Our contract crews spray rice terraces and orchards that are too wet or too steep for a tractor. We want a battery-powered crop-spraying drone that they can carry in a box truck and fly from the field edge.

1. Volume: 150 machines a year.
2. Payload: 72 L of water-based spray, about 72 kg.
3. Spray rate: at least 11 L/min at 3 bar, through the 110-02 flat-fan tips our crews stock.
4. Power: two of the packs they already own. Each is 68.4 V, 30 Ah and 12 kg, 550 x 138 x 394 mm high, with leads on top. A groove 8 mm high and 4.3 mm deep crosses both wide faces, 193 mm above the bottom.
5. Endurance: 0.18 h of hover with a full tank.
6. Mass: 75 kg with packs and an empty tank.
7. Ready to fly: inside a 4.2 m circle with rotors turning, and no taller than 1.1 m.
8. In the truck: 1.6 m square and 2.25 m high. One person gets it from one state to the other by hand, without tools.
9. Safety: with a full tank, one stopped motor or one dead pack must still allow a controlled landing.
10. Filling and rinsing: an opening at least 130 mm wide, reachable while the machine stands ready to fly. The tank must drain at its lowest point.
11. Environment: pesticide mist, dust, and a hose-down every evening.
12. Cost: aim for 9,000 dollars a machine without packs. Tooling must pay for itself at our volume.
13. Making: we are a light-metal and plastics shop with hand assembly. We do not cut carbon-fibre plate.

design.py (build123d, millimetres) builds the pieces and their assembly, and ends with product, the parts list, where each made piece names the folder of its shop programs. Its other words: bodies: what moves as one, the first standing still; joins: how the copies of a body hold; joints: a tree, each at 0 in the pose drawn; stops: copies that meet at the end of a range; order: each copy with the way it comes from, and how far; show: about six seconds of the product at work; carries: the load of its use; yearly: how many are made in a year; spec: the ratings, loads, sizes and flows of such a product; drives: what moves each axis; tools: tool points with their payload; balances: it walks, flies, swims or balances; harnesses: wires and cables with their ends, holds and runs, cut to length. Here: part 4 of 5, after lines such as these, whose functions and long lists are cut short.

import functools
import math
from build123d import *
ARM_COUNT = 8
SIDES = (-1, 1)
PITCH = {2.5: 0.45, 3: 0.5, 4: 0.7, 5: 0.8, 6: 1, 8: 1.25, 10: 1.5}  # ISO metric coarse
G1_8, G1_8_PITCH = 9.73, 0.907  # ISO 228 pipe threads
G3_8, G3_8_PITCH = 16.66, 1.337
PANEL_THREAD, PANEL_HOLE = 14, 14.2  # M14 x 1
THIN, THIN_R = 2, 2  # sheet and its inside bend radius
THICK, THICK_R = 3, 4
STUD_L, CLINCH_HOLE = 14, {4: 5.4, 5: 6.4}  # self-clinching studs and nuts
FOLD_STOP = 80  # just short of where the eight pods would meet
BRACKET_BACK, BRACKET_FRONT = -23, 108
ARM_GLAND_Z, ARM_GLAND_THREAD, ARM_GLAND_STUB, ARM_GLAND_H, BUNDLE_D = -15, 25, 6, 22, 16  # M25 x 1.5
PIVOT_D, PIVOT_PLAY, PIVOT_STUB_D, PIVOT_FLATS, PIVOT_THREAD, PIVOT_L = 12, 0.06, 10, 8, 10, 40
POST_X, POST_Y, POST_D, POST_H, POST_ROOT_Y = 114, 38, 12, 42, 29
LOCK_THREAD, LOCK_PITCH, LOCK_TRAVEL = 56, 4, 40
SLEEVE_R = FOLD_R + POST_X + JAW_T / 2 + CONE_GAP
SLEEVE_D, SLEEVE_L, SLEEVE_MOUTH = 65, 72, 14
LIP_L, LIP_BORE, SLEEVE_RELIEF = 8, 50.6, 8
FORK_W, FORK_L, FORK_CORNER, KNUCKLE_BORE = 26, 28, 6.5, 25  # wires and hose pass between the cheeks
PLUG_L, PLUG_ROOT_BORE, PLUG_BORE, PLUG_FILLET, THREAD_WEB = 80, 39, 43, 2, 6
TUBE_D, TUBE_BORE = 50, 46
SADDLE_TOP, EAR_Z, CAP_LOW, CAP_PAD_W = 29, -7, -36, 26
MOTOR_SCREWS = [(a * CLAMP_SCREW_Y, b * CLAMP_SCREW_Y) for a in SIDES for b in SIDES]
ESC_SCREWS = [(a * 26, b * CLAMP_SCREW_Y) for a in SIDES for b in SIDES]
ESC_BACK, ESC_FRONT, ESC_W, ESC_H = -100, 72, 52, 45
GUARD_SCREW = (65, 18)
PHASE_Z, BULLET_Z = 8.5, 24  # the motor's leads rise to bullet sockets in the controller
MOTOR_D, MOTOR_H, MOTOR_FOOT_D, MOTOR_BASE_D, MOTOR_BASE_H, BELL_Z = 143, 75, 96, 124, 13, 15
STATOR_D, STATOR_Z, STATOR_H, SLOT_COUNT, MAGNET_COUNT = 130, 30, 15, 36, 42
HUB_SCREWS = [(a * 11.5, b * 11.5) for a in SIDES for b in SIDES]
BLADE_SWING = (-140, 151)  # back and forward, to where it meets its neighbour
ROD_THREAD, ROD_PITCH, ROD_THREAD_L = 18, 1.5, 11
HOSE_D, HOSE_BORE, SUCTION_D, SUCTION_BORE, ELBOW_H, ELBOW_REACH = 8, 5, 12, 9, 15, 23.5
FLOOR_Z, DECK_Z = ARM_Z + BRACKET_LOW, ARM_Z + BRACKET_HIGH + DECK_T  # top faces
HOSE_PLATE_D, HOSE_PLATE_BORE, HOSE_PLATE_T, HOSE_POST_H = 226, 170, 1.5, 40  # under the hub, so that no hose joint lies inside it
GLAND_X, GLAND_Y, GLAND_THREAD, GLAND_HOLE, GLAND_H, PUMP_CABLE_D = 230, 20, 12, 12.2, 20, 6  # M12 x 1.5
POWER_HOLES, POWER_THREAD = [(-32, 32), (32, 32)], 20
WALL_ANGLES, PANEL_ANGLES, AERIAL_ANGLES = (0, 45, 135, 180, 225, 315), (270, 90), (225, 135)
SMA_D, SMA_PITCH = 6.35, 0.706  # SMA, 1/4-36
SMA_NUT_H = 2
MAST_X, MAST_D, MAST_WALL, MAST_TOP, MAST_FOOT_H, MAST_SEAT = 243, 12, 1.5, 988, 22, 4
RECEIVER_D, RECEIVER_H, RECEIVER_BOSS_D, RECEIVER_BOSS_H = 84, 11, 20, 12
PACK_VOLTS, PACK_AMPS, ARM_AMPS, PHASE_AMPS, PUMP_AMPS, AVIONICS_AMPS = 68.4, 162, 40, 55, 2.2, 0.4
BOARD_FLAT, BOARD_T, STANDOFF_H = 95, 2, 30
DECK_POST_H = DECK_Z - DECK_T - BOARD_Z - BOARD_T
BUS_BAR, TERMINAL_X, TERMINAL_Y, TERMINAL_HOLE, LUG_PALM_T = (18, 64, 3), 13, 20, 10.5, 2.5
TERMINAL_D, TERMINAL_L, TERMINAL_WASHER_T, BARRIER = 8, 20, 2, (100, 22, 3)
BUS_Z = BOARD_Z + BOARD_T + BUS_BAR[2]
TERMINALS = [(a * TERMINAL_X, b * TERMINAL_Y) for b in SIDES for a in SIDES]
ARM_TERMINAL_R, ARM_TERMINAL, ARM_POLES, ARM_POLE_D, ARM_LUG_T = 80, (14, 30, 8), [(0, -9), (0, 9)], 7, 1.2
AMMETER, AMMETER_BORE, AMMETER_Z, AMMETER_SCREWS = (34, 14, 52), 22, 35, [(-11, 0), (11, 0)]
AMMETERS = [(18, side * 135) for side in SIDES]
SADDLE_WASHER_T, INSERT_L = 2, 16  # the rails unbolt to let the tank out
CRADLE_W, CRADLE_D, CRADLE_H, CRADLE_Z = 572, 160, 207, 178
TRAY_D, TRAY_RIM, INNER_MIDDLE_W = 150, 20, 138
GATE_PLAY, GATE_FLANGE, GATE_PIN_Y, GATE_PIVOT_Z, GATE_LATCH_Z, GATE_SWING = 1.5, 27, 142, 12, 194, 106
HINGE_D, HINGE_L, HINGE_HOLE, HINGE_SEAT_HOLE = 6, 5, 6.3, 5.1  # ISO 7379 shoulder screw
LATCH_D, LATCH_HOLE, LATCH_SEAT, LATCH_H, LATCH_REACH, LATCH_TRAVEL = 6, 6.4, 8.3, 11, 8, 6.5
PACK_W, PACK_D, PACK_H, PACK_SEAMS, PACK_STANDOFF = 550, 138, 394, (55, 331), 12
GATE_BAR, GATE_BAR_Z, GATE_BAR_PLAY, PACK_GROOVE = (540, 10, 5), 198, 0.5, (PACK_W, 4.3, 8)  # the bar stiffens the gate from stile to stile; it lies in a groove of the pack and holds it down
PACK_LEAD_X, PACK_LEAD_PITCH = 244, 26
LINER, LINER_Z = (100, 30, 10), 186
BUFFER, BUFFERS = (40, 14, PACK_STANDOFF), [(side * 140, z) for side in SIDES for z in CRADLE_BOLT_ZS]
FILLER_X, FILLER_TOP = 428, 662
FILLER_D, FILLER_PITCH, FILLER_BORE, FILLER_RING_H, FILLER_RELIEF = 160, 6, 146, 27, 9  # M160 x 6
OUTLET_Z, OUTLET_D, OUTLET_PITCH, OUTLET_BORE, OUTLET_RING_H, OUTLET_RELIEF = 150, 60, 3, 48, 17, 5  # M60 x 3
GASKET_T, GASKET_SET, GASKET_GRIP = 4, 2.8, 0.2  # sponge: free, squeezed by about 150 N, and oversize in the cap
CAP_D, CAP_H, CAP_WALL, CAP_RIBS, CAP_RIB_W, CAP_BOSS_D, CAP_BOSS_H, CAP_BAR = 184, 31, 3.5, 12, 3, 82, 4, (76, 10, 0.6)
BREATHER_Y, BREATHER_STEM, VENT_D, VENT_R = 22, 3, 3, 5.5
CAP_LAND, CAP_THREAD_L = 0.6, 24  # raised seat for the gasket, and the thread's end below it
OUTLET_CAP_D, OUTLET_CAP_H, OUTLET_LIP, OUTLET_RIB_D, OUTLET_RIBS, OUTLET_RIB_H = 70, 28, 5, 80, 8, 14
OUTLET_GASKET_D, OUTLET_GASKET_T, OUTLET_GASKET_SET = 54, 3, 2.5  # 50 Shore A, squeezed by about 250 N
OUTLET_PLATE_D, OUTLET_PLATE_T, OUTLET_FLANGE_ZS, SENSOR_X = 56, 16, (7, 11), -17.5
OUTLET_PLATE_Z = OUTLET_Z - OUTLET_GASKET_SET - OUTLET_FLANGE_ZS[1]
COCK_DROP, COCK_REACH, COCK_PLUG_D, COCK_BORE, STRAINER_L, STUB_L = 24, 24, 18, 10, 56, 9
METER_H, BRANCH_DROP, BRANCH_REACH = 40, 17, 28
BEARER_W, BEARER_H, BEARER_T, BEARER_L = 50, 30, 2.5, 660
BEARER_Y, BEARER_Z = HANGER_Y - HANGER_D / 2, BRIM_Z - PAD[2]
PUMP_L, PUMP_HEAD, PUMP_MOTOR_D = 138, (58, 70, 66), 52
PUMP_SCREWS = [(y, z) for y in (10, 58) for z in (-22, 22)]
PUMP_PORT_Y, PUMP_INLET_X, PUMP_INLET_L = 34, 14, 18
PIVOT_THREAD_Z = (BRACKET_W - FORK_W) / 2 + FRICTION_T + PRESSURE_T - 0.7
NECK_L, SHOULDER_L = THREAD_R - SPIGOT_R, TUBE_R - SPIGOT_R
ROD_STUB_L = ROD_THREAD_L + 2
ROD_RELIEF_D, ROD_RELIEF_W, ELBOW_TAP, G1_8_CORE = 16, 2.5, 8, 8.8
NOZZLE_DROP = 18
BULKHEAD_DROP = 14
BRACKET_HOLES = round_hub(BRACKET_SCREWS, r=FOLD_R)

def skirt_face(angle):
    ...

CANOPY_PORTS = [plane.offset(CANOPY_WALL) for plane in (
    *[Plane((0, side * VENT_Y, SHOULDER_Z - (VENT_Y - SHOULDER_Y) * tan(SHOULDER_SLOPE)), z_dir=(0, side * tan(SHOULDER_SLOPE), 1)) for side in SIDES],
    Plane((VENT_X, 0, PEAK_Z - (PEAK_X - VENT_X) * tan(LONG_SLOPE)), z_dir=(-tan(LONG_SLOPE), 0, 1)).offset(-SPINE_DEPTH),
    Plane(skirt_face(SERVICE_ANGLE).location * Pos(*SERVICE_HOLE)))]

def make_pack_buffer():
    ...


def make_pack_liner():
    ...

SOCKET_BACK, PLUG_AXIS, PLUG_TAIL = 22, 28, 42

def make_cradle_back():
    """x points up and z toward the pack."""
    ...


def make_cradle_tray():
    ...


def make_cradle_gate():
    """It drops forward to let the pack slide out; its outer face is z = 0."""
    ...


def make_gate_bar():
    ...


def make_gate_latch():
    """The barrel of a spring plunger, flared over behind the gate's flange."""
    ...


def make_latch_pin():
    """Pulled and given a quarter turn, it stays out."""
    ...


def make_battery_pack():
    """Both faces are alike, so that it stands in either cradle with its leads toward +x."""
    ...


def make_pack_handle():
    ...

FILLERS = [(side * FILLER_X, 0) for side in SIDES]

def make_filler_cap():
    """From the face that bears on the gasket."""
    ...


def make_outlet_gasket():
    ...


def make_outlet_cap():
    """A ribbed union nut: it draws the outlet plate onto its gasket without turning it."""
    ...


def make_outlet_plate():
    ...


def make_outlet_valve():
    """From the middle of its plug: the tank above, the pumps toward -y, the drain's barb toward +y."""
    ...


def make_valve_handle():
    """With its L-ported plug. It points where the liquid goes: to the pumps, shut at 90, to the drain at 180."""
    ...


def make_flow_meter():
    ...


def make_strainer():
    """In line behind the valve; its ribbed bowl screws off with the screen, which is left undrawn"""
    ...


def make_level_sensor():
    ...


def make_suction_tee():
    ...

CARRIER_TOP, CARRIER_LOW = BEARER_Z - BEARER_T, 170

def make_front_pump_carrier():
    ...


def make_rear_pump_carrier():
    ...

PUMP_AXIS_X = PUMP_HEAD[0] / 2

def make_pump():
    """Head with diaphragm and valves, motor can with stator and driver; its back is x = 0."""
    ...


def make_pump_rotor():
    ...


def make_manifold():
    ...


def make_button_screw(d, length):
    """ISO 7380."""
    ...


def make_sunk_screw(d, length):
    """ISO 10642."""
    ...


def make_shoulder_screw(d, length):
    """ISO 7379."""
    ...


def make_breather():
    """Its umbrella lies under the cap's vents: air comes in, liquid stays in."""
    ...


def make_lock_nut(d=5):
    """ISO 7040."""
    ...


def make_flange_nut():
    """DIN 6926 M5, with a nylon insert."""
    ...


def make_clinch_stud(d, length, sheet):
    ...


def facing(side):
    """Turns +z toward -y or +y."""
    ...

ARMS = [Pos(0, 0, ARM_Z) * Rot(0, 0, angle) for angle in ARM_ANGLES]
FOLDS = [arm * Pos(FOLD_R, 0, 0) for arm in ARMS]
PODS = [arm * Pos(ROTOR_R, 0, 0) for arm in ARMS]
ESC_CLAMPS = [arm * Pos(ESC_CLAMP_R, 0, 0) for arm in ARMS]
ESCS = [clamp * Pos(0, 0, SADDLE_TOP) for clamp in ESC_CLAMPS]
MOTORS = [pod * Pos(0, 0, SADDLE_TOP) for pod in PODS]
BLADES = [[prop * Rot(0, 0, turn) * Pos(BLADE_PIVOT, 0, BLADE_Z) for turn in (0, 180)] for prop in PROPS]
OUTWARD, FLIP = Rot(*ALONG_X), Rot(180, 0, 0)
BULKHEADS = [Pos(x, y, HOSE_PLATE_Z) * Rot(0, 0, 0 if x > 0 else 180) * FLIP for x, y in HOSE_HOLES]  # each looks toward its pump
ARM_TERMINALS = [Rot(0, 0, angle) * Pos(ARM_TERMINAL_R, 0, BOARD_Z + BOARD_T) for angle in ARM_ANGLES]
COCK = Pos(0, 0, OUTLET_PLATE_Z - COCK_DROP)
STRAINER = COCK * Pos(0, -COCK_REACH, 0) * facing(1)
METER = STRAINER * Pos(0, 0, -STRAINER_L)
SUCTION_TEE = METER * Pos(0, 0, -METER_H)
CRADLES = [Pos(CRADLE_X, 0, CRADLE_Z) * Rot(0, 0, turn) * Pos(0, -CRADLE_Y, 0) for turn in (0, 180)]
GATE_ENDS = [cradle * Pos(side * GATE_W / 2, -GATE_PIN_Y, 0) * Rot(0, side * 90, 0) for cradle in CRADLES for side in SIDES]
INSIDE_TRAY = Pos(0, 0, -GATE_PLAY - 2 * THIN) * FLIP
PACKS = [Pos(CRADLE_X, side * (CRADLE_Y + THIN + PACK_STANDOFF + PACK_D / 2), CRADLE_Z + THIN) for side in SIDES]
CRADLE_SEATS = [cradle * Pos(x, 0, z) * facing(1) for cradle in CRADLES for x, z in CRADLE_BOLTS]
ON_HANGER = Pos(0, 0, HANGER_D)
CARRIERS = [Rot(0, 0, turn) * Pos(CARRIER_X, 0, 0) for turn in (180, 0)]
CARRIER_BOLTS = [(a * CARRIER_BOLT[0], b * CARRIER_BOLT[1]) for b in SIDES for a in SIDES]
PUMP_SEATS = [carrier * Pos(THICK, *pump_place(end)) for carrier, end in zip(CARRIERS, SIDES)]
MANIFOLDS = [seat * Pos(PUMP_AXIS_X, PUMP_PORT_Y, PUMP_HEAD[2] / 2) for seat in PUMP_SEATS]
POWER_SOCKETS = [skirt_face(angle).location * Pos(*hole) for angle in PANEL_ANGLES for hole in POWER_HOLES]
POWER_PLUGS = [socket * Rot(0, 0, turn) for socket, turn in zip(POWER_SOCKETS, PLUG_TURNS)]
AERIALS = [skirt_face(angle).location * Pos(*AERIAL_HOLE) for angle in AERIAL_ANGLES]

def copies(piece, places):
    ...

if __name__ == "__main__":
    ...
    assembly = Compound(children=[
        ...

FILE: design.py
        *copies(make_filler_cap(), [Pos(x, y, FILLER_TOP + GASKET_SET) for x, y in FILLERS]),  # Filler cap
        *copies(make_breather(), [Pos(x, y + BREATHER_Y, FILLER_TOP + GASKET_SET + CAP_BOSS_H) for x, y in FILLERS]),  # Breather
        Pos(0, 0, OUTLET_Z - OUTLET_GASKET_SET) * make_outlet_gasket(),  # Outlet gasket-1
        Pos(0, 0, OUTLET_PLATE_Z + OUTLET_FLANGE_ZS[0] - OUTLET_LIP) * make_outlet_cap(),  # Outlet cap-1
        Pos(0, 0, OUTLET_PLATE_Z) * make_outlet_plate(),  # Outlet plate-1
        COCK * make_outlet_valve(),  # Outlet valve-1
        COCK * make_valve_handle(),  # Valve handle-1
        METER * make_flow_meter(),  # Flow meter-1
        STRAINER * make_strainer(),  # Strainer-1
        Pos(SENSOR_X, 0, OUTLET_PLATE_Z) * make_level_sensor(),  # Level sensor-1
        SUCTION_TEE * make_suction_tee(),  # Suction tee-1
        CARRIERS[0] * make_front_pump_carrier(),  # Front pump carrier-1
        CARRIERS[1] * make_rear_pump_carrier(),  # Rear pump carrier-1
        *copies(make_clinch_stud(5, STUD_L, BEARER_T), [Pos(x, y, BEARER_Z) for x, y in CARRIER_BOLTS]),  # Carrier stud
        *copies(make_lock_nut(), [Pos(x, y, CARRIER_TOP - THICK) * FLIP for x, y in CARRIER_BOLTS]),  # Carrier nut
        *copies(make_pump(), PUMP_SEATS),  # Pump
        *copies(make_pump_rotor(), [seat * Pos(PUMP_AXIS_X, 0, 0) for seat in PUMP_SEATS]),  # Pump rotor
        *copies(make_sunk_screw(4, 12), [seat * Pos(0.1 - THICK, y, z) * OUTWARD * FLIP for seat in PUMP_SEATS for y, z in PUMP_SCREWS]),  # Pump screw
        *copies(make_manifold(), MANIFOLDS),  # Manifold
        *copies(make_cradle_back(), [cradle * facing(-1) * Rot(0, 0, 90) for cradle in CRADLES]),  # Cradle back
        *copies(make_cradle_tray(), [cradle * Pos(0, -THIN - TRAY_D / 2, 0) for cradle in CRADLES]),  # Cradle tray
        *copies(make_cradle_gate(), [cradle * Pos(0, -CRADLE_D, CRADLE_H / 2) * Rot(0, 0, 180) * facing(-1) for cradle in CRADLES]),  # Cradle gate
        *copies(make_gate_bar(), [cradle * Pos(0, THIN + GATE_BAR[1] / 2 - CRADLE_D, GATE_BAR_Z) for cradle in CRADLES]),  # Gate bar
        *copies(make_shoulder_screw(HINGE_D, HINGE_L), [Pos(0, 0, GATE_PIVOT_Z) * end * Pos(0, 0, -THIN - GATE_PLAY) for end in GATE_ENDS]),  # Hinge screw
        *copies(make_lock_nut(), [Pos(0, 0, GATE_PIVOT_Z) * end * INSIDE_TRAY for end in GATE_ENDS]),  # Hinge nut
        *copies(make_gate_latch(), [Pos(0, 0, GATE_LATCH_Z) * end for end in GATE_ENDS]),  # Gate latch
        *copies(make_latch_pin(), [Pos(0, 0, GATE_LATCH_Z) * end for end in GATE_ENDS]),  # Latch pin
        *copies(make_button_screw(5, 40), [seat * Pos(0, 0, -THIN) * FLIP for seat in CRADLE_SEATS]),  # Cradle bolt
        *copies(make_flange_nut(), [seat * ON_HANGER for seat in CRADLE_SEATS]),  # Cradle nut
        *copies(make_pack_liner(), [cradle * Pos(0, -CRADLE_D / 2, LINER_Z) * Rot(0, 0, side * 90) * Pos(0, CRADLE_W / 2 - THIN, 0) * facing(-1) for cradle in CRADLES for side in SIDES]),  # Pack liner
        *copies(make_battery_pack(), PACKS),  # Battery pack
        *copies(make_pack_handle(), [pack * Pos(0, 0, PACK_H) for pack in PACKS]),  # Pack handle
        *copies(make_pack_buffer(), [cradle * Pos(x, -THIN, z) * facing(-1) for cradle in CRADLES for x, z in BUFFERS]),  # Pack buffer
    ])


# ======== Product
def at(place, x=0, y=0, z=0):
    return [round(v, 3) for v in (place * Pos(x, y, z)).position]


def way(place, x=0, y=0, z=0):
    return [round(v, 6) for v in ((place * Pos(x, y, z)).position - place.position).normalized()]


def made(name, material, finish, **more):
    return {name: {"folder": name.lower().replace(" ", "_"), "material": material, "finish": finish, **more}}


def bought(what, material, finish, grams, *threads, **more):
    return {"bought": what, "material": material, "finish": finish, "grams": grams, **({"threads": list(threads)} if threads else {}), **more}


def thread(male, d, pitch, start, end, x=0, y=0):
    """A thread along z."""
    return {"male": male, "d": d, "pitch": pitch, "from": [x, y, start], "to": [x, y, end]}


def cross_thread(d, start, end):
    return {"male": False, "d": d, "pitch": PITCH[d], "from": start, "to": end}


def of(name, k, count=1):
    """The copies of a piece that belong to arm or side k."""
    return [f"{name}-{k * count + i + 1}" for i in range(count)]


def each(name, count):
    return of(name, 0, count)


def blades(k):
    return of("Blade CW" if k % 2 else "Blade CCW", k // 2, 2)


def put(names, source=None, travel=0, **more):
    return {"put": names, **({"from": list(source), "travel": travel} if source else {}), **more}


HARD, ALLOY, PROFILE, SHEET = "aluminium 7075-T6", "aluminium 6061-T6", "aluminium 6063-T6", "aluminium 5052-H32"
STAINLESS = "stainless steel 304"
LAMINATE = "G10 laminate"
FILLED_NYLON = "PA6-GF30"
SPONGE = "foam"  # closed-cell EPDM sponge
BLACK, GOLD, POWDER, PLASTIC, NATURAL = "#1b1b1d anodised", "#c9b26a anodised", "#161617 paint", "black plastic", "#d9dadb plastic"
MOTOR = "brushless outrunner motor 13015, 65 KV, 18S, 100 V 6 kW, on two 6002 bearings"
BLADE = "folding propeller blade 40 x 13 inch, carbon-epoxy, with bonded 8 mm bush, sold in pairs balanced to 0.1 g"
PUMP = "brushless motor 100 V 150 W with diaphragm pump head, 8 L/min, bypass relief valve at 8 bar, sealed CAN driver and sensor inputs"
PACK = "smart lithium polymer battery 18S 68.4 V 30 Ah, with protection, fuse, precharge and thermistor"
NOZZLE = "flat-fan nozzle 110-02 with strainer and wing cap, for 12 mm tube"
COCK_UNIT = "three-way L-port valve G3/8 with drain barb and detented handle, FKM seats"
LATCH = "flare-in spring plunger, pin 6, travel 6.5, with rest position"
# Screws in metal threads go in with medium-strength threadlocker, unless they have a lock nut or a patch.
FASTENERS = {"ISO7380 M5x8": ["Lug screw"], "ISO7380 M5x10": ["Arm screw"], "ISO4762 M5x45": ["Motor screw", "Controller screw"], "ISO7380 M3x8": ["Guard screw"], "ISO7380 M3x20": ["Holder screw"],
             "ISO7380 M5x16": ["Hub screw"], "ISO4762 M2.5x8": ["Lamp screw"], "ISO7380 M4x8": ["Wall screw", "Canopy screw"], "ISO4026 M3x5": ["Receiver screw"], "ISO4026 M3x10": ["Mast screw"],
             "ISO7380 M4x12": ["Floor screw", "Deck screw", "Standoff screw", "Post screw", "Sensor screw"], "ISO10642 M4x12": ["Pump screw"], "ISO7380 M6x16": ["Pillar screw", "Stop screw"],
             "ISO7380 M5x40": ["Cradle bolt"], "ISO7040 M8": ["Terminal nut"], "ISO7040 M10": ["Pivot nut"],
             "ISO7040 M5": ["Keeper nut", "Bearer nut", "Carrier nut", "Hinge nut"], "CLINCH M4": ["Wall nut", "Canopy nut"]}
FLANGE_SCREWS = {"Hanger bolt": (6, 55, 12), "Gear bolt": (6, 50, 11), "Rail bolt": (6, 40, 9), "Keeper bolt": (5, 40, 6), "Bearer bolt": (5, 40, 6), "Belly bolt": (5, 65, 9)}  # thread, length, grams

pieces = {
    **made("Lower plate", LAMINATE, "#202124 plastic"),
    **made("Upper plate", LAMINATE, "#202124 plastic"),
    **made("Canopy", "ABS", "#d3161c paint"),
    **made("Canopy seal", SPONGE, "black foam"),
    **made("Hose plate", SHEET, BLACK),
    **made("Fold bracket", HARD, GOLD),
    **made("Fold knuckle", HARD, GOLD),
    **made("Pivot pin", HARD, BLACK, threads=[thread(True, PIVOT_THREAD, PITCH[PIVOT_THREAD], PIVOT_THREAD_Z + 2, PIVOT_L)]),
    **made("Pressure plate", HARD, BLACK),
    **made("Friction washer", "phenolic laminate", "#5a3a22 plastic"),
    **made("Lock jaw", HARD, GOLD),
    **made("Arm spigot", HARD, BLACK, threads=[thread(True, LOCK_THREAD, LOCK_PITCH, NECK_L, SHOULDER_L)]),
    **made("Lock sleeve", HARD, BLACK, threads=[thread(False, LOCK_THREAD, LOCK_PITCH, SLEEVE_MOUTH, SLEEVE_L - LIP_L - SLEEVE_RELIEF)]),
    **made("Motor saddle", PROFILE, BLACK),
    **made("Motor cap", PROFILE, BLACK, threads=[thread(False, ROD_THREAD, ROD_PITCH, CAP_LOW, -TUBE_D / 2)]),
    **made("Controller saddle", PROFILE, BLACK),
    **made("Controller cap", PROFILE, BLACK),
    **made("Lead guard", SHEET, BLACK),
    **made("Propeller hub", HARD, BLACK),
    **made("Tie bar", HARD, BLACK),
    **made("Lamp holder", "PA6", PLASTIC),
    **made("Lamp board", "FR4", "white plastic"),
    **made("Lamp lens", "PC", "clear"),
    **made("Rod socket", "PA6", PLASTIC, threads=[thread(True, ROD_THREAD, ROD_PITCH, ROD_RELIEF_W, ROD_STUB_L)]),
    **made("Drop rod", ALLOY, BLACK),
    **made("Seat pipe", ALLOY, BLACK),
    **made("Spray tee", FILLED_NYLON, PLASTIC),
    **made("Crossbar", ALLOY, BLACK),
    **made("Side wall", SHEET, BLACK),
    **made("Power panel", SHEET, BLACK),
    **made("Distribution board", "FR4", "#14301c plastic"),
    **made("Bus bar", "copper", "tin"),
    **made("Pole barrier", "phenolic laminate", "#5a3a22 plastic"),
    **made("Controller pad", "foam", "black foam"),
    **made("Mast foot", ALLOY, BLACK),
    **made("Mast", ALLOY, BLACK),
    **made("Hub pillar", ALLOY, "#a3161c anodised"),
    **made("Hanger seat", PROFILE, BLACK),
    **made("Hanger", ALLOY, POWDER),
    **made("Landing hoop", ALLOY, POWDER),
    **made("Gear rail", ALLOY, POWDER),
    **made("Gear beam", ALLOY, BLACK),
    **made("Hanger sleeve", STAINLESS, "stainless steel"),
    **made("Seat sleeve", STAINLESS, "stainless steel"),
    **made("Beam sleeve", STAINLESS, "stainless steel"),
    **made("Leg sleeve", STAINLESS, "stainless steel"),
    **made("Belly bar", ALLOY, POWDER),
    **made("Belly sleeve", STAINLESS, "stainless steel"),
    **made("Tank stop", "PA6", NATURAL),
    **made("Tank keeper", SHEET, POWDER),
    **made("Tank bearer", ALLOY, "aluminium"),
    **made("Tank pad", "rubber EPDM", "black rubber"),
    **made("Tank", "HDPE", NATURAL),
    **made("Filler ring", "HDPE", NATURAL, threads=[thread(True, FILLER_D, FILLER_PITCH, FILLER_PITCH, FILLER_RING_H)]),
    **made("Outlet ring", "HDPE", NATURAL, threads=[thread(True, OUTLET_D, OUTLET_PITCH, 0, OUTLET_RING_H)]),
    **made("Filler cap", "HDPE", "#9bd11a plastic", threads=[thread(False, FILLER_D, FILLER_PITCH, -CAP_THREAD_L, -FILLER_RELIEF)]),
    **made("Filler gasket", SPONGE, "black foam"),
    **made("Outlet gasket", "rubber FKM", "black rubber"),
    **made("Outlet cap", "PP", "white plastic", threads=[thread(False, OUTLET_D, OUTLET_PITCH, OUTLET_LIP + OUTLET_RELIEF, OUTLET_CAP_H)]),
    **made("Outlet plate", "PP", "white plastic"),
    **made("Front pump carrier", SHEET, "aluminium"),
    **made("Rear pump carrier", SHEET, "aluminium"),
    **made("Cradle back", SHEET, POWDER),
    **made("Cradle gate", SHEET, POWDER),
    **made("Cradle tray", SHEET, POWDER),
    **made("Pack liner", "foam", "black foam"),
    **made("Pack buffer", "rubber EPDM", "black rubber"),
    **made("Gate bar", ALLOY, POWDER),
    **{name: {"bought": standard, "material": "stainless steel A2", "finish": "stainless steel"} for standard, names in FASTENERS.items() for name in names},
    **{name: bought(f"flanged button head screw M{d} x {length}, ISO 7380-2", "stainless steel A2", "stainless steel", grams, thread(True, d, PITCH[d], 0, -length)) for name, (d, length, grams) in FLANGE_SCREWS.items()},
    "Arm tube": bought("roll-wrapped carbon fibre tube 50 x 46 x 1036 with an inner glass ply, cut, slotted and drilled", "carbon fibre", "#2a2b2e plastic", 480),
    "Arm grommet": bought("rubber grommet for an 18 mm hole, 18 x 12, 3 mm panel", "rubber EPDM", "black rubber", 1.4),
    "Arm gland": bought("cable gland M25 x 1.5 with a split four-hole seal, IP66", "PA6", PLASTIC, 12, thread(True, ARM_GLAND_THREAD, 1.5, 0, ARM_GLAND_STUB)),
    "Tube rivet": bought("blind rivet 4 x 8, dome, ISO 15983, set wet with sealant", "stainless steel A2", "stainless steel", 1, set=True),
    "Disc spring": bought("disc spring DIN 2093, 28 x 10.2 x 1.5, 2720 N", "stainless spring steel", "stainless steel", 6.3),
    **{name: bought(BLADE, "carbon fibre", "#4a4b4e plastic", 152) for name in ("Blade CCW", "Blade CW")},
    "Blade bush": bought(BLADE, "bronze", "bronze", 11),
    "Wave washer": bought("multi-turn wave spring washer 8.4 x 13, 3.5 free, 1 solid, 60 N", "stainless spring steel", "stainless steel", 0.6),
    "Canopy vent": bought("snap-in membrane vent for a 6 mm hole, IP67", "TPE", PLASTIC, 0.2),
    "Service plug": bought("snap-in blanking plug for a 6 mm hole", "TPE", PLASTIC, 0.2),
    "Terminal bolt": bought("self-clinching stud M8 x 20", "stainless steel", "stainless steel", 7, thread(True, TERMINAL_D, PITCH[TERMINAL_D], -BUS_BAR[2], -TERMINAL_L)),
    "Terminal washer": bought("conical spring washer DIN 6796 M8, pressed flat", "stainless spring steel", "stainless steel", 3),
    "Arm terminal": bought("two-pole board terminal M5, 250 V 150 A, with barrier", "brass", "tin", 14, *[thread(False, 5, PITCH[5], ARM_TERMINAL[2], 0, x, y) for x, y in ARM_POLES]),
    "Current sensor": bought("split-core Hall current sensor 500 A, 5 V, CAN, potted, with lead", "PBT", PLASTIC, 45, *[thread(False, 4, PITCH[4], 0, 11, x, y) for x, y in AMMETER_SCREWS]),
    "Aerial nut": bought("SMA panel nut 1/4-36 with serrated face", "brass", "gold", 0.4, thread(False, SMA_D, SMA_PITCH, 0, SMA_NUT_H)),
    **{name: bought(f"aluminium hexagon standoff M4 x {height}, male to female", "aluminium", "aluminium", grams, thread(True, 4, PITCH[4], 0, -10), thread(False, 4, PITCH[4], height, height - 12))
       for name, height, grams in (("Deck post", DECK_POST_H, 6.5), ("Hose post", HOSE_POST_H, 6))},
    "Cable gland": bought("cable gland M12 x 1.5 for 3 to 6.5 mm, IP68", "PA6", PLASTIC, 3, thread(True, GLAND_THREAD, 1.5, 0, 9)),
    "Gland nut": bought("panel nut M12 x 1.5, nylon", "PA6", PLASTIC, 1, thread(False, GLAND_THREAD, 1.5, 0, 5)),
    "Pivot bush": bought("flanged plain bush 12 x 14 x 10, flange 18, plastic", "PA6", "dark grey plastic", 0.8),
    "Jaw screw": bought("shoulder screw 6 x 16, M5, ISO 7379, 12.9, zinc flake", "alloy steel 12.9", "zinc steel", 7.2, thread(True, 5, PITCH[5], 0, -9.5)),
    "Blade bolt": bought("shoulder screw 8 x 25, M6, ISO 7379, 12.9, zinc flake", "alloy steel 12.9", "zinc steel", 17, thread(True, 6, PITCH[6], 0, -11)),
    "Blade washer": {"bought": "NYLON M8"},
    "Sleeve ring": bought("square-section rubber ring 50 x 2.5 x 2.5, 50 Shore A", "rubber EPDM", "black rubber", 1.2),
    **{name: bought("stainless slotted spring pin ISO 8752, 4 x 20", "stainless spring steel", "stainless steel", 1.2) for name in ("Cross pin", "Guard pin")},
    "Mast dowel": bought("stainless slotted spring pin ISO 8752, 3 x 8", "stainless spring steel", "stainless steel", 0.3),
    "Breather": bought("umbrella check valve 18 mm, for a 3 mm hole", "rubber FKM", "black rubber", 0.5),
    "Speed controller": bought("potted speed controller 100 V 120 A, sensorless, with 6 mm bullet sockets, isolated throttle input and 12 V lamp output", "aluminium", BLACK, 380, *[thread(False, 5, PITCH[5], 0, 10, x, y) for x, y in ESC_SCREWS],
                               *[cross_thread(3, [GUARD_SCREW[0], side * ESC_W / 2, GUARD_SCREW[1]], [GUARD_SCREW[0], side * (ESC_W / 2 - 8), GUARD_SCREW[1]]) for side in SIDES]),
    "Motor base": bought(MOTOR, "aluminium 7075", BLACK, 170, *[thread(False, 5, PITCH[5], 0, 11, x, y) for x, y in MOTOR_SCREWS]),
    "Motor stator": bought(MOTOR, "copper on silicon steel", "copper", 680),
    "Motor bell": bought(MOTOR, "aluminium and steel", BLACK, 460, *[thread(False, 5, PITCH[5], MOTOR_H, MOTOR_H - 12, x, y) for x, y in HUB_SCREWS]),
    "Motor bearing outer": bought(MOTOR, "bearing steel", "steel", 20),
    "Motor bearing inner": bought(MOTOR, "bearing steel", "steel", 10),
    # Each threaded fitting seals by a captive O-ring under its shoulder, left undrawn
    "Hose elbow": bought("push-in elbow G1/8, 8 mm tube, swivelling, 10 bar", "PBT", PLASTIC, 14, thread(True, G1_8, G1_8_PITCH, 0, -6)),
    "Drip valve": bought("diaphragm anti-drip valve G1/8, opens at 0.7 bar", "acetal", PLASTIC, 18, thread(True, G1_8, G1_8_PITCH, 0, 6)),
    "Nozzle body": bought(NOZZLE, "PA6", PLASTIC, 9, thread(True, 16, 1.5, -NOZZLE_DROP, -NOZZLE_DROP - 10)),
    "Nozzle cap": bought(NOZZLE, "acetal", "#1f2a78 plastic", 9, thread(False, 16, 1.5, 0, -10)),
    "Bulkhead elbow": bought("push-in bulkhead elbow M14 x 1, 8 mm tube, 10 bar", "PBT", PLASTIC, 18, thread(True, PANEL_THREAD, 1, 0, -BULKHEAD_DROP)),
    **{name: bought("panel nut M14 x 1", "stainless steel", "stainless steel", 4, thread(False, PANEL_THREAD, 1, 0, 4)) for name in ("Bulkhead nut", "Mast nut")},
    "Power socket": bought("single-pole panel socket 350 A, keyed, IP67, with lead", "PA6", PLASTIC, 45, thread(True, POWER_THREAD, 1.5, 0, -12)),
    "Socket nut": bought("panel nut M20 x 1.5, nylon", "PA6", PLASTIC, 2, thread(False, POWER_THREAD, 1.5, 0, 5)),
    "Power plug": bought("single-pole angled latching plug 350 A, keyed, IP67", "PA6", PLASTIC, 60),
    "Aerial socket": bought("SMA bulkhead socket with lead", "brass", "gold", 4, thread(True, SMA_D, SMA_PITCH, -THIN, SMA_NUT_H + 7)),
    "Aerial": bought("2.4 GHz angled whip aerial, SMA", "ABS", PLASTIC, 18, thread(False, SMA_D, SMA_PITCH, 0, 8)),
    "Standoff": bought("aluminium hexagon standoff M4 x 30", "aluminium", "aluminium", 3.8, thread(False, 4, PITCH[4], 0, 12), thread(False, 4, PITCH[4], STANDOFF_H, STANDOFF_H - 12)),
    "Flight controller": bought("flight controller 5 V 5 W with gyros, accelerometers and barometer", "aluminium", "dark grey paint", 90),
    "Power module": bought("power module with two redundant converters, 100 V to 5 V 5 A", "aluminium", BLACK, 50),
    "Bus hub": bought("CAN bus hub 5 V", "ABS", PLASTIC, 35),
    "Radio": bought("2.4 GHz radio link 5 V 4 W with fan", "aluminium", BLACK, 75),
    "Satellite receiver": bought("satellite receiver with compass 5 V, CAN", "ABS", PLASTIC, 45, cross_thread(3, [RECEIVER_BOSS_D / 2, 0, -RECEIVER_BOSS_H / 2], [MAST_D / 2, 0, -RECEIVER_BOSS_H / 2])),
    **{name: bought("flanged nylon-insert lock nut M5, DIN 6926", "stainless steel A2", "stainless steel", 2.2, thread(False, 5, PITCH[5], 0, 7)) for name in ("Cradle nut", "Belly nut")},
    "Gear spacer": bought("heavy washer DIN 7349 M6, 6.4 x 17 x 3", "stainless steel", "stainless steel", 4.5),
    "Rail insert": bought("ribbed threaded tube insert M6 for 20 x 1.5 tube", "zinc", "zinc steel", 14, thread(False, 6, PITCH[6], 0, INSERT_L)),
    "Tube plug": bought("ribbed end plug for 30 x 1.5 tube", "LDPE", PLASTIC, 2.5),
    "Saddle washer": bought("tube saddle for 26 mm tube, 20 across, hole 8.4", "PA6", PLASTIC, 1),
    "Carrier stud": bought("self-clinching stud M5 x 14", "stainless steel", "stainless steel", 2.2, thread(True, 5, PITCH[5], -BEARER_T, -STUD_L)),
    "Hinge screw": bought("shoulder screw 6 x 5, M5, ISO 7379, stainless", "stainless steel", "blackened steel", 5, thread(True, 5, PITCH[5], 0, -9.5)),
    "Gate latch": bought(LATCH, "stainless steel", "blackened steel", 5, set=True),
    "Latch pin": bought(LATCH, "stainless steel", "blackened steel", 8),
    "Outlet valve": bought(COCK_UNIT, "PP", PLASTIC, 26, thread(True, G3_8, G3_8_PITCH, COCK_DROP, COCK_DROP + STUB_L + 3),
                           {"male": False, "d": G3_8, "pitch": G3_8_PITCH, "from": [0, -COCK_REACH, 0], "to": [0, STUB_L + 1 - COCK_REACH, 0]}),
    "Valve handle": bought(COCK_UNIT, "PP", "blue plastic", 8),
    "Flow meter": bought("turbine flow meter G3/8, 1 to 20 L/min, 5 V", "acetal", "white plastic", 40, thread(True, G3_8, G3_8_PITCH, 0, STUB_L), thread(False, G3_8, G3_8_PITCH, -METER_H, 10 - METER_H)),
    "Strainer": bought("in-line strainer G3/8 with screw-off bowl, 50 mesh", "PP", PLASTIC, 45, thread(True, G3_8, G3_8_PITCH, 0, STUB_L), thread(False, G3_8, G3_8_PITCH, -STRAINER_L, STUB_L + 1 - STRAINER_L)),
    "Level sensor": bought("optical level sensor M8, 5 V", "PPSU", PLASTIC, 6, thread(True, 8, PITCH[8], 0, OUTLET_PLATE_T)),
    "Suction tee": bought("push-in branch tee G3/8, 12 mm tube", "PBT", PLASTIC, 35, thread(True, G3_8, G3_8_PITCH, 0, 8)),
    "Pump": bought(PUMP, "PA6-GF30", PLASTIC, 460, *[cross_thread(4, [0, y, z], [10, y, z]) for y, z in PUMP_SCREWS], thread(False, G3_8, G3_8_PITCH, PUMP_HEAD[2] / 2, PUMP_HEAD[2] / 2 - 12, PUMP_AXIS_X, PUMP_PORT_Y)),
    "Pump rotor": bought(PUMP, "steel", "steel", 120),
    "Manifold": bought("push-in manifold G3/8 to four 8 mm tubes, 10 bar", "PBT", "light grey plastic", 32, thread(True, G3_8, G3_8_PITCH, 0, -9)),
    "Battery pack": bought(PACK, "ABS", "#4d4d4f plastic", 11900),
    "Pack handle": bought(PACK, "PA6", PLASTIC, 100),
}

ABOVE, BELOW = (0, 0, 1), (0, 0, -1)
UNLOCKED = 360 * LOCK_TRAVEL / LOCK_PITCH
bodies, joins, joints, stops, drives = {"frame": ["Lower plate-1"]}, [], [], [], []
fold_steps, arm_steps, propeller_steps = [], [], []
PIVOT_STACK = ("Friction washer", "Pressure plate", "Disc spring", "Pivot nut")

for k, arm in enumerate(ARMS):
    n, hand = k + 1, -1 if k % 2 else 1
    out, across = way(arm, x=1), [way(arm, y=side) for side in SIDES]

    def one(*names):
        return [f"{name}-{n}" for name in names]

    bodies[f"arm {n}"] = (one("Fold knuckle", "Arm spigot", "Arm screw", "Arm tube", "Tube rivet", "Motor saddle", "Motor cap", "Controller saddle", "Controller cap", "Speed controller", "Lead guard", "Motor base", "Motor stator",
                              "Lamp holder", "Holder screw", "Lamp board", "Lamp lens", "Rod socket", "Hose elbow", "Drop rod", "Seat pipe", "Spray tee", "Drip valve")
                          + [c for name in ("Pivot pin", "Cross pin", *PIVOT_STACK, "Guard screw", "Motor bearing outer", "Lamp screw", "Crossbar", "Nozzle body", "Nozzle cap") for c in of(name, k, 2)]
                          + of("Motor screw", k, 4) + of("Controller screw", k, 4))
    bodies[f"sleeve {n}"] = one("Lock sleeve", "Sleeve ring")
    bodies[f"rotor {n}"] = one("Motor bell", "Propeller hub", "Tie bar") + of("Motor bearing inner", k, 2) + of("Hub screw", k, 4) + of("Blade washer", k, 4) + of("Wave washer", k, 2) + of("Blade bolt", k, 2)
    joins += [one(a, b) + ["glue"] for a, b in (("Arm spigot", "Arm tube"), ("Lamp lens", "Lamp holder"), ("Drop rod", "Rod socket"), ("Drop rod", "Spray tee"), ("Seat pipe", "Spray tee"))]
    joins += [[bar, other, "glue"] for bar, nozzle in zip(of("Crossbar", k, 2), of("Nozzle body", k, 2)) for other in (nozzle, f"Spray tee-{n}")]
    # Bushes and spring pins are sold oversize and drawn as fitted
    joins += [[part, f"{seat}-{n}", "press"] for name, seat in (("Pivot bush", "Fold bracket"), ("Cross pin", "Fold knuckle")) for part in of(name, k, 2)]
    joins += [[*pair, "press"] for pair in zip(of("Guard pin", k, 2), of("Lock jaw", k, 2))]
    joins += [[*pair, "glue"] for pair in zip(of("Friction washer", k, 2), of("Pressure plate", k, 2))]
    joins += [one("Tube rivet", "Arm spigot") + ["stake"], [f"Canopy seal-{n}", "Upper plate-1", "glue"], [f"Arm terminal-{n}", "Distribution board-1", "solder"]]

    joints.append({"name": f"fold {n}", "type": "hinge", "on": "frame", "moves": f"arm {n}", "at": at(FOLDS[k]), "axis": across[0], "range": [0, FOLD_STOP], "after": {f"lock {n}": UNLOCKED, f"jaw {n}a": 90, f"jaw {n}b": 90},
                   "holds_by": [of("Friction washer", k, 2)[0], f"Fold bracket-{n}"]})
    # The range ends where the jaws are free; turned on, the sleeve leaves its thread and slides, captive on the tube
    joints.append({"name": f"lock {n}", "type": "screw", "on": f"arm {n}", "moves": f"sleeve {n}", "at": at(arm, SLEEVE_R), "axis": out, "pitch": LOCK_PITCH, "range": [0, UNLOCKED]})
    joints.append({"name": f"rotor {n}", "type": "hinge", "on": f"arm {n}", "moves": f"rotor {n}", "at": at(MOTORS[k], z=STATOR_Z), "axis": [0, 0, hand]})
    stops += [{"joint": f"fold {n}", "at": 0, "between": one("Arm spigot", "Fold bracket")}, {"joint": f"fold {n}", "at": FOLD_STOP, "between": one("Fold knuckle", "Fold bracket")}]
    # 65 rpm/V gives 0.147 N m/A: 55 A in the phases at loaded hover, 95 A at the peak, 3,800 rpm
    drives.append({"joint": f"rotor {n}", "by": one("Motor stator", "Motor bell"), "rated": 8, "peak": 14, "speed": 3800 * 6})
    for i, (letter, side) in enumerate(zip("ab", SIDES)):
        jaw, blade = f"jaw {n}{letter}", f"blade {n}{letter}"
        bodies[jaw], bodies[blade] = [of(name, k, 2)[i] for name in ("Lock jaw", "Guard pin")], [blades(k)[i], of("Blade bush", k, 2)[i]]
        joints.append({"name": jaw, "type": "hinge", "on": "frame", "moves": jaw, "at": at(FOLDS[k], POST_X, side * POST_Y), "axis": [0, 0, side], "range": [0, 90], "after": {f"lock {n}": UNLOCKED}})
        joints.append({"name": blade, "type": "hinge", "on": f"rotor {n}", "moves": blade, "at": at(BLADES[k][i]), "axis": [0, 0, hand], "range": list(BLADE_SWING), "holds_by": [of("Blade washer", k, 4)[i], blades(k)[i]]})

    fold_steps += [{"group": f"fold {n}", "steps": [
        put(one("Fold bracket")),
        put(one("Arm gland"), way(arm, x=-1), 15),
        *[put([bush], path=[[12 * v for v in inward], [0, 0, 60]]) for bush, inward in zip(of("Pivot bush", k, 2), reversed(across))],
        put(one("Fold knuckle"), ABOVE, 70),
        *[put([pin], side, 30) for pin, side in zip(of("Pivot pin", k, 2), across)],
        put(of("Cross pin", k, 2), ABOVE, 50),
        *[put([copy], side, 30) for name in PIVOT_STACK for copy, side in zip(of(name, k, 2), across)],
        *[step for jaw, pin in zip(of("Lock jaw", k, 2), of("Guard pin", k, 2))
          for step in ({"group": f"pinned {jaw}", "steps": [put([jaw]), put([pin], way(arm, x=-1), 20)]}, put([f"@pinned {jaw}"], out, 40))],
        put(of("Jaw screw", k, 4)[:2], ABOVE, 30),
        put(of("Jaw screw", k, 4)[2:], BELOW, 30)]},
        put([f"@fold {n}"], ABOVE, 90)]
    arm_steps += [{"group": f"spray rod {n}", "steps": [
        put(one("Motor cap")),
        put(one("Rod socket"), BELOW, 20),
        put(one("Hose elbow"), ABOVE, 40),
        put(one("Drop rod"), BELOW, 30),
        {"group": f"tee {n}", "steps": [put(one("Spray tee")), put(one("Seat pipe"), ABOVE, 50)]},
        put([f"@tee {n}"], BELOW, 30),
        put(one("Drip valve"), BELOW, 15),
        *[put(names, way(arm, x=-side), 30) for i, side in enumerate(SIDES) for names in ([of("Crossbar", k, 2)[i]], [of("Nozzle body", k, 2)[i], of("Nozzle cap", k, 2)[i]])]]},
        {"group": f"arm {n}", "steps": [
            put(one("Lock sleeve")),
            put(one("Sleeve ring"), out, 10),
            put(one("Arm tube"), out, 20),
            put(one("Arm spigot"), way(arm, x=-1), PLUG_L + SLEEVE_L),
            put(one("Tube rivet"), BELOW, 15),
            put(one("Motor saddle", "Controller saddle"), ABOVE, 40),
            put(one("Speed controller"), ABOVE, 40),
            put(one("Motor base", "Motor stator", "Motor bell") + of("Motor bearing outer", k, 2) + of("Motor bearing inner", k, 2), ABOVE, 60),
            put(one("Controller cap"), BELOW, 40),
            put([f"@spray rod {n}"], BELOW, 50),
            put(of("Motor screw", k, 4) + of("Controller screw", k, 4), BELOW, 60),
            put(one("Lead guard"), ABOVE, 50),
            *[put([screw], side, 15) for screw, side in zip(of("Guard screw", k, 2), across)],
            put(one("Lamp holder"), out, 40),
            put(one("Holder screw"), BELOW, 25),
            put(one("Lamp board"), out, 30),
            put(of("Lamp screw", k, 2), out, 30),
            put(one("Lamp lens"), out, 30)]},
        put([f"@arm {n}"], out, 110),
        put(one("Arm screw"), ABOVE, 30)]
    propeller_steps += [{"group": f"propeller {n}", "steps": [
        put(one("Propeller hub")),
        *[put(names, ABOVE, 40) for names in (of("Blade washer", k, 4)[:2], blades(k) + of("Blade bush", k, 2), of("Blade washer", k, 4)[2:], one("Tie bar"), of("Wave washer", k, 2), of("Blade bolt", k, 2))]]},
        put([f"@propeller {n}"], ABOVE, 20),
        put(of("Hub screw", k, 4), ABOVE, 50)]

PUMP_CARRIERS = ("Front pump carrier-1", "Rear pump carrier-1")
bearer_steps, belly_steps, pump_steps, rail_steps, cradle_steps, pack_steps = [], [], [], [], [], []
for k, side in enumerate(SIDES):
    n, carrier = k + 1, PUMP_CARRIERS[k]
    outward, inward, endward = (0, side, 0), (0, -side, 0), (side, 0, 0)
    bodies[f"pump {n}"], bodies[f"cap {n}"] = [f"Pump rotor-{n}"], [f"Filler cap-{n}", f"Filler gasket-{n}", f"Breather-{n}"]
    joints.append({"name": f"pump {n}", "type": "hinge", "on": "frame", "moves": f"pump {n}", "at": at(PUMP_SEATS[k], PUMP_AXIS_X), "axis": [0, 1, 0]})
    joints.append({"name": f"cap {n}", "type": "screw", "on": "frame", "moves": f"cap {n}", "at": [*FILLERS[k], FILLER_TOP], "axis": [0, 0, 1], "pitch": FILLER_PITCH, "range": [0, 360 * CAP_THREAD_L / FILLER_PITCH], "comes_out": True})
    drives.append({"joint": f"pump {n}", "by": [f"Pump-{n}", f"Pump rotor-{n}"], "rated": 0.4, "peak": 0.8, "speed": 3000 * 6})
    joins.append([f"Cradle back-{n}", f"Cradle tray-{n}", "weld"])  # TIG
    joins += [[f"Filler gasket-{n}", f"Filler cap-{n}", "press"], [f"Bus bar-{n}", "Distribution board-1", "solder"]]
    # The inserts' barbs are 0.5 oversize and bite into the rail; the studs are clinched
    joins += [[part, f"{seat}-{n}", "press"] for parts, seat in ((each("Rail insert", 4)[k::2], "Gear rail"), (of("Carrier stud", k, 2), "Tank bearer"), (each("Terminal bolt", 4)[k::2], "Bus bar")) for part in parts]
    bodies[f"gate {n}"] = [f"Cradle gate-{n}", f"Gate bar-{n}", *of("Gate latch", k, 2)]
    joins += [[f"Gate bar-{n}", f"Cradle gate-{n}", "weld"], *[[latch, f"Cradle gate-{n}", "stake"] for latch in of("Gate latch", k, 2)]]
    joints.append({"name": f"gate {n}", "type": "hinge", "on": "frame", "moves": f"gate {n}", "at": at(CRADLES[k], 0, -GATE_PIN_Y, GATE_PIVOT_Z), "axis": [-side, 0, 0], "range": [0, GATE_SWING],
                   "after": {f"latch {n}{letter}": LATCH_TRAVEL for letter in "ab"}, "holds_by": "hand"})
    ends = [way(place, z=1) for place in GATE_ENDS[2 * k:2 * k + 2]]
    for i, letter in enumerate("ab"):
        bodies[f"latch {n}{letter}"] = [of("Latch pin", k, 2)[i]]
        joints.append({"name": f"latch {n}{letter}", "type": "slide", "on": f"gate {n}", "moves": f"latch {n}{letter}", "at": at(Pos(0, 0, GATE_LATCH_Z) * GATE_ENDS[2 * k + i]), "axis": ends[i], "range": [0, LATCH_TRAVEL],
                       "holds_by": [of(name, k, 2)[i] for name in ("Latch pin", "Gate latch")]})
    joins += [[liner, f"Cradle tray-{n}", "glue"] for liner in of("Pack liner", k, 2)]
    joins += [[buffer, f"Cradle back-{n}", "glue"] for buffer in of("Pack buffer", k, 4)]
    carrier_pads, belly_pads = of("Tank pad", k + 3, 2) + ["Tank pad-15"] * (side < 0), of("Tank pad", k + 5, 2)
    joins += [[pad, seat, "glue"] for pads, seat in ((of("Tank pad", k, 2), f"Tank bearer-{n}"), (of("Tank pad", k + 4), f"Tank keeper-{n}"), (carrier_pads, carrier), (belly_pads, f"Belly bar-{n}")) for pad in pads]
    joins += [[plug, socket, "snap"] for plug, socket in zip(of("Power plug", k, 2), of("Power socket", k, 2))]
    bearer_steps += [{"group": f"bearer {n}", "steps": [put([f"Tank bearer-{n}"]), put(of("Tank pad", k, 2) + of("Carrier stud", k, 2) + of("Tank stop", k, 2), ABOVE, 20), put(of("Stop screw", k, 2), BELOW, 20)]},
                     put([f"@bearer {n}"], BELOW, 400), put(of("Hanger sleeve", k + 2, 2), outward, 40),
                     put(of("Bearer bolt", k, 2), outward, 50), put(of("Bearer nut", k, 2), inward, 15)]
    belly_steps += [{"group": f"belly {n}", "steps": [put([f"Belly bar-{n}"]), put(belly_pads, ABOVE, 20)]}, put([f"@belly {n}"], BELOW, 130),
                    *[put(of(name, k, 2), endward, 70) for name in ("Belly sleeve", "Belly bolt")], put(of("Belly nut", k, 2), (-side, 0, 0), 15)]
    pump_steps += [{"group": f"pump {n}", "steps": [put([carrier]), put([f"Pump-{n}", f"Pump rotor-{n}"], endward, 20), put(of("Pump screw", k, 4), (-side, 0, 0), 20), put(carrier_pads, (-side, 0, 0), 20),
                                                    put([f"Manifold-{n}"], ABOVE, 20)]},
                   put([f"@pump {n}"], path=[[0, 0, -STUD_L], [side * 80, 0, 0]]), put(each("Carrier nut", 4)[k::2], BELOW, 15)]
    rail_steps += [{"group": f"rail {n}", "steps": [put([f"Gear rail-{n}"]), *[put([insert], (0, end, 0), 20) for insert, end in zip(each("Rail insert", 4)[k::2], SIDES)]]}, put([f"@rail {n}"], endward, 130)]
    cradle_steps += [{"group": f"cradle {n}", "steps": [put([f"Cradle tray-{n}"]), put([f"Cradle back-{n}"], inward, 10), put(of("Pack liner", k, 2), ABOVE, 50),
                                                        put(of("Pack buffer", k, 4), outward, 20)]},
                     put(of("Hanger sleeve", k + 2, 4), outward, 40), put([f"@cradle {n}"], outward, 200), put(of("Cradle bolt", k, 4), outward, 50),
                     put(of("Cradle nut", k, 4), inward, 15)]
    pack_steps += [*[put([nut], end, 10) for nut, end in zip(of("Hinge nut", k, 2), reversed(ends))],
                   put([f"Battery pack-{n}", f"Pack handle-{n}"], outward, CRADLE_D),
                   {"group": f"gate {n}", "steps": [put([f"Cradle gate-{n}"]), put([f"Gate bar-{n}"], inward, 20)]}, put([f"@gate {n}"], outward, 40),
                   *[put(list(parts), end, 20) for *parts, end in zip(*[of(name, k, 2) for name in ("Hinge screw", "Gate latch", "Latch pin")], ends)], put(of("Power plug", k, 2), way(POWER_SOCKETS[2 * k], z=1), 25)]

wall_steps = []
for k, (wall, angle) in enumerate(zip(each("Side wall", 6) + each("Power panel", 2), WALL_ANGLES + PANEL_ANGLES)):
    nuts = [put(of("Wall nut", k, 2), ABOVE, 10)] + [put(of("Canopy nut", k, 2), -skirt_face(angle).z_dir, 10)] * (angle in WALL_ANGLES)
    joins += [[nut, wall, "press"] for step in nuts for nut in step["put"]]  # clinched: the sheet flows into the nut's undercut
    wall_steps += [{"group": f"wall {k + 1}", "steps": [put([wall]), *nuts]}, put([f"@wall {k + 1}"], ABOVE, 90)]

DECK_UNITS = ["Controller pad-1", "Power module-1", "Bus hub-1", "Radio-1"]
joins += [[unit, "Upper plate-1", "glue"] for unit in DECK_UNITS]  # peelable acrylic foam tape
joins += [["Flight controller-1", "Controller pad-1", "glue"], ["Mast-1", "Mast foot-1", "glue"], ["Mast dowel-1", "Mast foot-1", "press"], ["Pole barrier-1", "Distribution board-1", "glue"]]
CANOPY_PLUGS = each("Canopy vent", 3) + ["Service plug-1"]
joins += [[plug, "Canopy-1", "snap"] for plug in CANOPY_PLUGS] + [[grommet, "Lower plate-1", "snap"] for grommet in each("Arm grommet", ARM_COUNT)]
joins += [[ring, "Tank-1", "weld"] for ring in each("Filler ring", 2) + ["Outlet ring-1"]]  # spin welds
joins += [[plug, f"Hanger-{k + 1}", "press"] for k in range(2) for plug in of("Tube plug", k, 2)]
bodies["valve"] = ["Valve handle-1"]
joints.append({"name": "valve", "type": "hinge", "on": "frame", "moves": "valve", "at": at(COCK), "axis": [0, 0, 1], "range": [0, 180], "holds_by": ["Valve handle-1", "Outlet valve-1"]})

order = [
    put(["Lower plate-1"]),
    *fold_steps,
    put(each("Floor screw", len(BRACKET_HOLES)), BELOW, 20),
    *wall_steps,
    put(each("Arm grommet", 8) + each("Standoff", 4) + each("Current sensor", 2), ABOVE, 90),
    put(each("Wall screw", 16) + each("Hose post", 4) + each("Sensor screw", 4) + each("Cable gland", 2), BELOW, 25),
    {"group": "hose plate", "steps": [put(["Hose plate-1"]), put(each("Bulkhead elbow", 8), BELOW, 25), put(each("Bulkhead nut", 8), ABOVE, 25)]},
    put(["@hose plate"], BELOW, 30),
    put(each("Standoff screw", 4), BELOW, 25),
    put(each("Gland nut", 2), ABOVE, 15),
    *[put(of(name, k, 2), way(POWER_SOCKETS[2 * k], z=z), 30) for k in range(2) for name, z in (("Power socket", 1), ("Socket nut", -1))],
    *[put(of(name, k), way(AERIALS[k], z=z), 15) for k in range(2) for name, z in (("Aerial socket", -1), ("Aerial nut", 1), ("Aerial", 1))],
    {"group": "board", "steps": [put(["Distribution board-1"]),
                                 *[step for k in range(2) for step in ({"group": f"bus bar {k + 1}", "steps": [put(of("Bus bar", k)), put(each("Terminal bolt", 4)[k::2], BELOW, 25)]}, put([f"@bus bar {k + 1}"], ABOVE, 30))],
                                 put(each("Arm terminal", 8) + ["Pole barrier-1"], ABOVE, 30)]},
    put(["@board"], ABOVE, 60),
    put(each("Deck post", 4) + each("Hub pillar", 4), ABOVE, 80),
    *[put(each(name, 4), ABOVE, 40) for name in ("Terminal washer", "Terminal nut")],
    *arm_steps,
    put(each("Lug screw", 16), ABOVE, 30),
    {"group": "hangers", "steps": [put(each("Hanger", 2)), put(each("Tank keeper", 2) + each("Tube plug", 4) + of("Hanger seat", 1, 4), BELOW, 30),
                                   *[put(each(name, 4), ABOVE, 50) for name in ("Hanger sleeve", "Keeper bolt", "Hanger seat", "Seat sleeve")], put(each("Keeper nut", 4) + of("Tank pad", 2, 2), BELOW, 15)]},
    put(["@hangers"], BELOW, 40),
    put(each("Hanger bolt", 4), BELOW, 60),
    {"group": "gear", "steps": [put(["Landing hoop-1"]), put(each("Gear beam", 2), (0, 1, 0), 160), put(["Landing hoop-2"], (0, 1, 0), 160), *[put(each(name, 4), ABOVE, 40) for name in ("Beam sleeve", "Gear spacer")]]},
    put(["@gear"], BELOW, 550),
    put(each("Gear bolt", 4), BELOW, 60),
    {"group": "outlet", "steps": [put(["Outlet cap-1"]), put(["Outlet plate-1"], ABOVE, 40), put(["Outlet gasket-1"], ABOVE, 40), put(["Level sensor-1"], BELOW, 40), put(["Outlet valve-1", "Valve handle-1"], BELOW, 30),
                                  *[put([unit], (0, -1, 0), 20) for unit in ("Strainer-1", "Flow meter-1", "Suction tee-1")]]},
    {"group": "tank", "steps": [put(["Tank-1"]), put(each("Filler ring", 2), ABOVE, 10), put(["Outlet ring-1"], BELOW, 10), put(["@outlet"], BELOW, 70)]},
    put(["@tank"], BELOW, 700),
    *bearer_steps,
    *belly_steps,
    *pump_steps,
    *[put(of("Saddle washer", k, 2), (0, -side, 0), 10) for k, side in enumerate(SIDES)],
    *rail_steps,
    *[put(of(name, k, 2), (0, side, 0), 50) for k, side in enumerate(SIDES) for name in ("Leg sleeve", "Rail bolt")],
    *cradle_steps,
    {"group": "deck", "steps": [put(["Upper plate-1"]), {"group": "mast", "steps": [put(["Mast foot-1"]), put(["Mast dowel-1"], BELOW, 15), put(["Mast-1"], ABOVE, 30), put(["Mast screw-1"], (1, 0, 0), 15)]},
                                put(["@mast"], ABOVE, 20), put(["Mast nut-1"], BELOW, 15), put(DECK_UNITS + each("Canopy seal", 8), ABOVE, 20), put(["Flight controller-1"], ABOVE, 30)]},
    put(["@deck"], ABOVE, 150),
    put(each("Deck screw", len(BRACKET_HOLES)) + each("Pillar screw", 4) + each("Post screw", 4), ABOVE, 25),
    put(["Canopy-1"], ABOVE, 300),
    *[put([plug], plane.z_dir, 10) for plug, plane in zip(CANOPY_PLUGS, CANOPY_PORTS)],
    *[put(of("Canopy screw", k, 2), skirt_face(angle).z_dir, 12) for k, angle in enumerate(WALL_ANGLES)],
    put(["Satellite receiver-1"], ABOVE, 20),
    put(["Receiver screw-1"], (1, 0, 0), 10),
    *propeller_steps,
    *[step for n in (1, 2) for step in ({"group": f"cap {n}", "steps": [put([f"Filler cap-{n}"]), put([f"Filler gasket-{n}", f"Breather-{n}"], BELOW, 40)]}, put([f"@cap {n}"], ABOVE, 35))],
    *pack_steps,
]

# ======== Wiring and hoses
# Rails. 68.4 V, 78.3 charged, on 100 V units behind a surge clamp: two fused packs, 162 A each at hover and 372 for seconds, through 350 A plugs and sockets
#        to the bus bars; either pack alone bears a landing. Pulling the plugs isolates the aircraft.
#        5 V, 3 A: power module, behind F3. 12 V, 0.12 A: each speed controller, for its lamp.
# Rotor n: speed controller n, 40 A (93 at the peak) from the 150 A terminal Jn and throttle from J1n by "Arm n"; it also feeds the lamp by "Lamp n"; 55 A by "Phases n". The radio's stop command cuts all throttles.
# Pump n: its own driver, 2.2 A behind Fn and CAN by "Pump n". Flow meter and level sensor: inputs of pump 1's driver.
# Flight controller: 5 V by "Avionics". Radio and bus hub take 5 V and data from it, and the satellite receiver from the bus hub, each by the harness of its name.
# Current sensor n: round pack n's plus feeder, 5 V and CAN from the board by "Current sensor n", and on by "Pump bus".
HERE = Pos(0, 0, 0)
WEST, EAST, SOUTH, NORTH = (-1, 0, 0), (1, 0, 0), (0, -1, 0), (0, 1, 0)
HOSE = {"kind": "clear PU hose", "d": HOSE_D}
CAN_BUS = [("+5V", "red", 0.3), ("CANH", "yellow", 0.05), ("CANL", "green", 0.05), ("GND", "black", 0.3)]


def end(copy, by, place, point, out, **more):
    return {"on": copy, "by": by, "at": at(place, *point), "out": way(place, *out), **more}


def socket(reference, **more):
    return {"board": "Distribution board-1", "ref": reference, **more}


def hold(place, point, along, **more):
    return {"at": at(place, *point), "along": way(place, *along), **more}


def through(place, *points):
    return [at(place, *point) for point in points]


def link(name, after, a, b, length, points=(), cover=None, **carries):
    """A harness of one run, from end a to end b."""
    via = ["a", length, *points, "b"]
    return {"name": name, "after": after, "ends": {"a": a, "b": b}, "runs": [{"via": via, "cover": cover} if cover else via], **carries}


def pin_to_pin(size, cores):
    return [[net, f"a.{pin}", f"b.{pin}", f"{size} {colour}", amps] for pin, (net, colour, amps) in enumerate(cores, 1)]


def cable(kind, d, cores=(), start="a", finish="b"):
    return [{"kind": kind, "d": d, "from": start, "to": finish, **({"cores": [[net, str(pin), str(pin), colour, amps] for pin, (net, colour, amps) in enumerate(cores, 1)]} if cores else {})}]


harnesses = []
for k, arm in enumerate(ARMS):
    n = k + 1
    esc, across, at_the_hub = f"Speed controller-{n}", way(arm, y=1), {"after": f"Arm screw-{n}"}
    harnesses.append({
        "name": f"Arm {n}", "after": esc,
        "ends": {**{pole: end(f"Arm terminal-{n}", "ring M5", ARM_TERMINALS[k], (*place, ARM_TERMINAL[2]), EAST, row=ABOVE, **at_the_hub) for pole, place in zip(("minus", "plus"), ARM_POLES)},
                 "throttle": socket(f"J{10 + n}", **at_the_hub),
                 "feed": end(f"Bulkhead elbow-{n}", "fitting", BULKHEADS[k], (0, 0, -BULKHEAD_DROP), BELOW, **at_the_hub),
                 "leads": end(esc, "lead", ESCS[k], (0, 0, 0), BELOW, row=across, pitch=7), "signal": end(esc, "lead", ESCS[k], (-10, 0, 0), BELOW, row=across, pitch=2),
                 "rod": end(f"Hose elbow-{n}", "fitting", PODS[k], (-ELBOW_REACH, 0, CAP_LOW + ROD_STUB_L + ELBOW_H), WEST)},
        "holds": {"hub": hold(FOLDS[k], (BRACKET_BACK - ARM_GLAND_H + 4, 0, ARM_GLAND_Z), EAST, by=f"Arm gland-{n}", **at_the_hub), "tip": hold(ESC_CLAMPS[k], (-70, 0, -10), EAST)},
        "runs": [["minus", 84, "hub"], ["plus", 84, "hub"], ["throttle", 110, "hub"], ["feed", 107, "hub"],
                 {"via": ["hub", 950, *through(FOLDS[k], (BRACKET_BACK, 0, ARM_GLAND_Z), (FORK_L, 0, -2), (POST_X, 0, -5), (400, 0, -12)), "tip"], "cover": "braid"},
                 ["tip", 91, "leads"], ["tip", 85, "signal"], ["tip", 260, "rod"]],
        "wires": [["GND", "minus.1", "leads.1", "AWG8 black silicone", ARM_AMPS], ["VBAT", "plus.1", "leads.2", "AWG8 red silicone", ARM_AMPS]],
        "cables": [{**HOSE, "from": "feed", "to": "rod"}, *cable("2x0.08 screened cable", 3, [(f"PWM{n}", "white", 0.01), ("GND", "grey", 0.01)], "throttle", "signal")]})
    harnesses.append(link(f"Lamp {n}", f"Lamp holder-{n}", end(esc, "lead", ESCS[k], (14, 0, 0), BELOW, row=across, pitch=2), {"board": f"Lamp board-{n}", "ref": "J1"}, 310,
                          through(PODS[k], (-100, 0, 10), (0, 0, 8)), cables=cable("2x0.14 cable", 3.5, [("+12V", "red", 0.12), ("GND", "black", 0.12)])))
    harnesses.append(link(f"Phases {n}", f"Motor base-{n}", end(esc, "bullet", ESCS[k], (ESC_FRONT, 0, BULLET_Z), EAST, row=across, pitch=12, amps=120, mm2=10),
                          end(f"Motor base-{n}", "lead", MOTORS[k], (-MOTOR_BASE_D / 2, 0, PHASE_Z), WEST, row=across, pitch=8), 57,
                          wires=pin_to_pin("AWG8 silicone", [(f"{phase}{n}", "black", PHASE_AMPS) for phase in "UVW"])))

for k, (place, plug) in enumerate(zip(POWER_SOCKETS, POWER_PLUGS)):
    side, pole = SIDES[k // 2], 1 if place.position.X > 0 else -1
    name, pack, terminal = f"{k // 2 + 1} {'plus' if pole > 0 else 'minus'}", PACKS[k // 2], (pole * TERMINAL_X, side * TERMINAL_Y)
    lead, (x, y) = pin_to_pin("50 mm2 silicone", [("VBAT" if pole > 0 else "GND", "black", PACK_AMPS)]), AMMETERS[k // 2]
    harnesses.append(link(f"Feeder {name}", "Deck post-1", end(f"Power socket-{k + 1}", "lead", place, (0, 0, -SOCKET_BACK), BELOW),
                          end(f"Terminal bolt-{TERMINALS.index(terminal) + 1}", "ring M8", HERE, (*terminal, BUS_Z), (0, side, 0), row=ABOVE), 250, [[pole * x, y, FLOOR_Z + AMMETER_Z]], wires=lead))
    harnesses.append(link(f"Pack {name}", f"Power plug-{k + 1}", end(f"Battery pack-{k // 2 + 1}", "lead", pack, (PACK_LEAD_X, pole * PACK_LEAD_PITCH / 2, PACK_H), ABOVE),
                          end(f"Power plug-{k + 1}", "lead", plug, (PLUG_TAIL, 0, PLUG_AXIS), EAST), 260 if pole > 0 else 330, [[100, side * (385 - 13 * pole), 655 + 15 * pole]], wires=lead))

# Free lengths for each pump: manifold to carrier, beam to bulkheads, motor to carrier, suction
PUMP_RUNS = [((290, 305, 285, 305), (240, 180, 210, 290), 220, 390), ((125, 140, 130, 145), (210, 290, 240, 180), 130, 445)]
ROUND_CHIN, ROUND_CARRIER = [[[-372, 55, 410]], []], [[], [[260, -110, 115], [326, -91, 185]]]
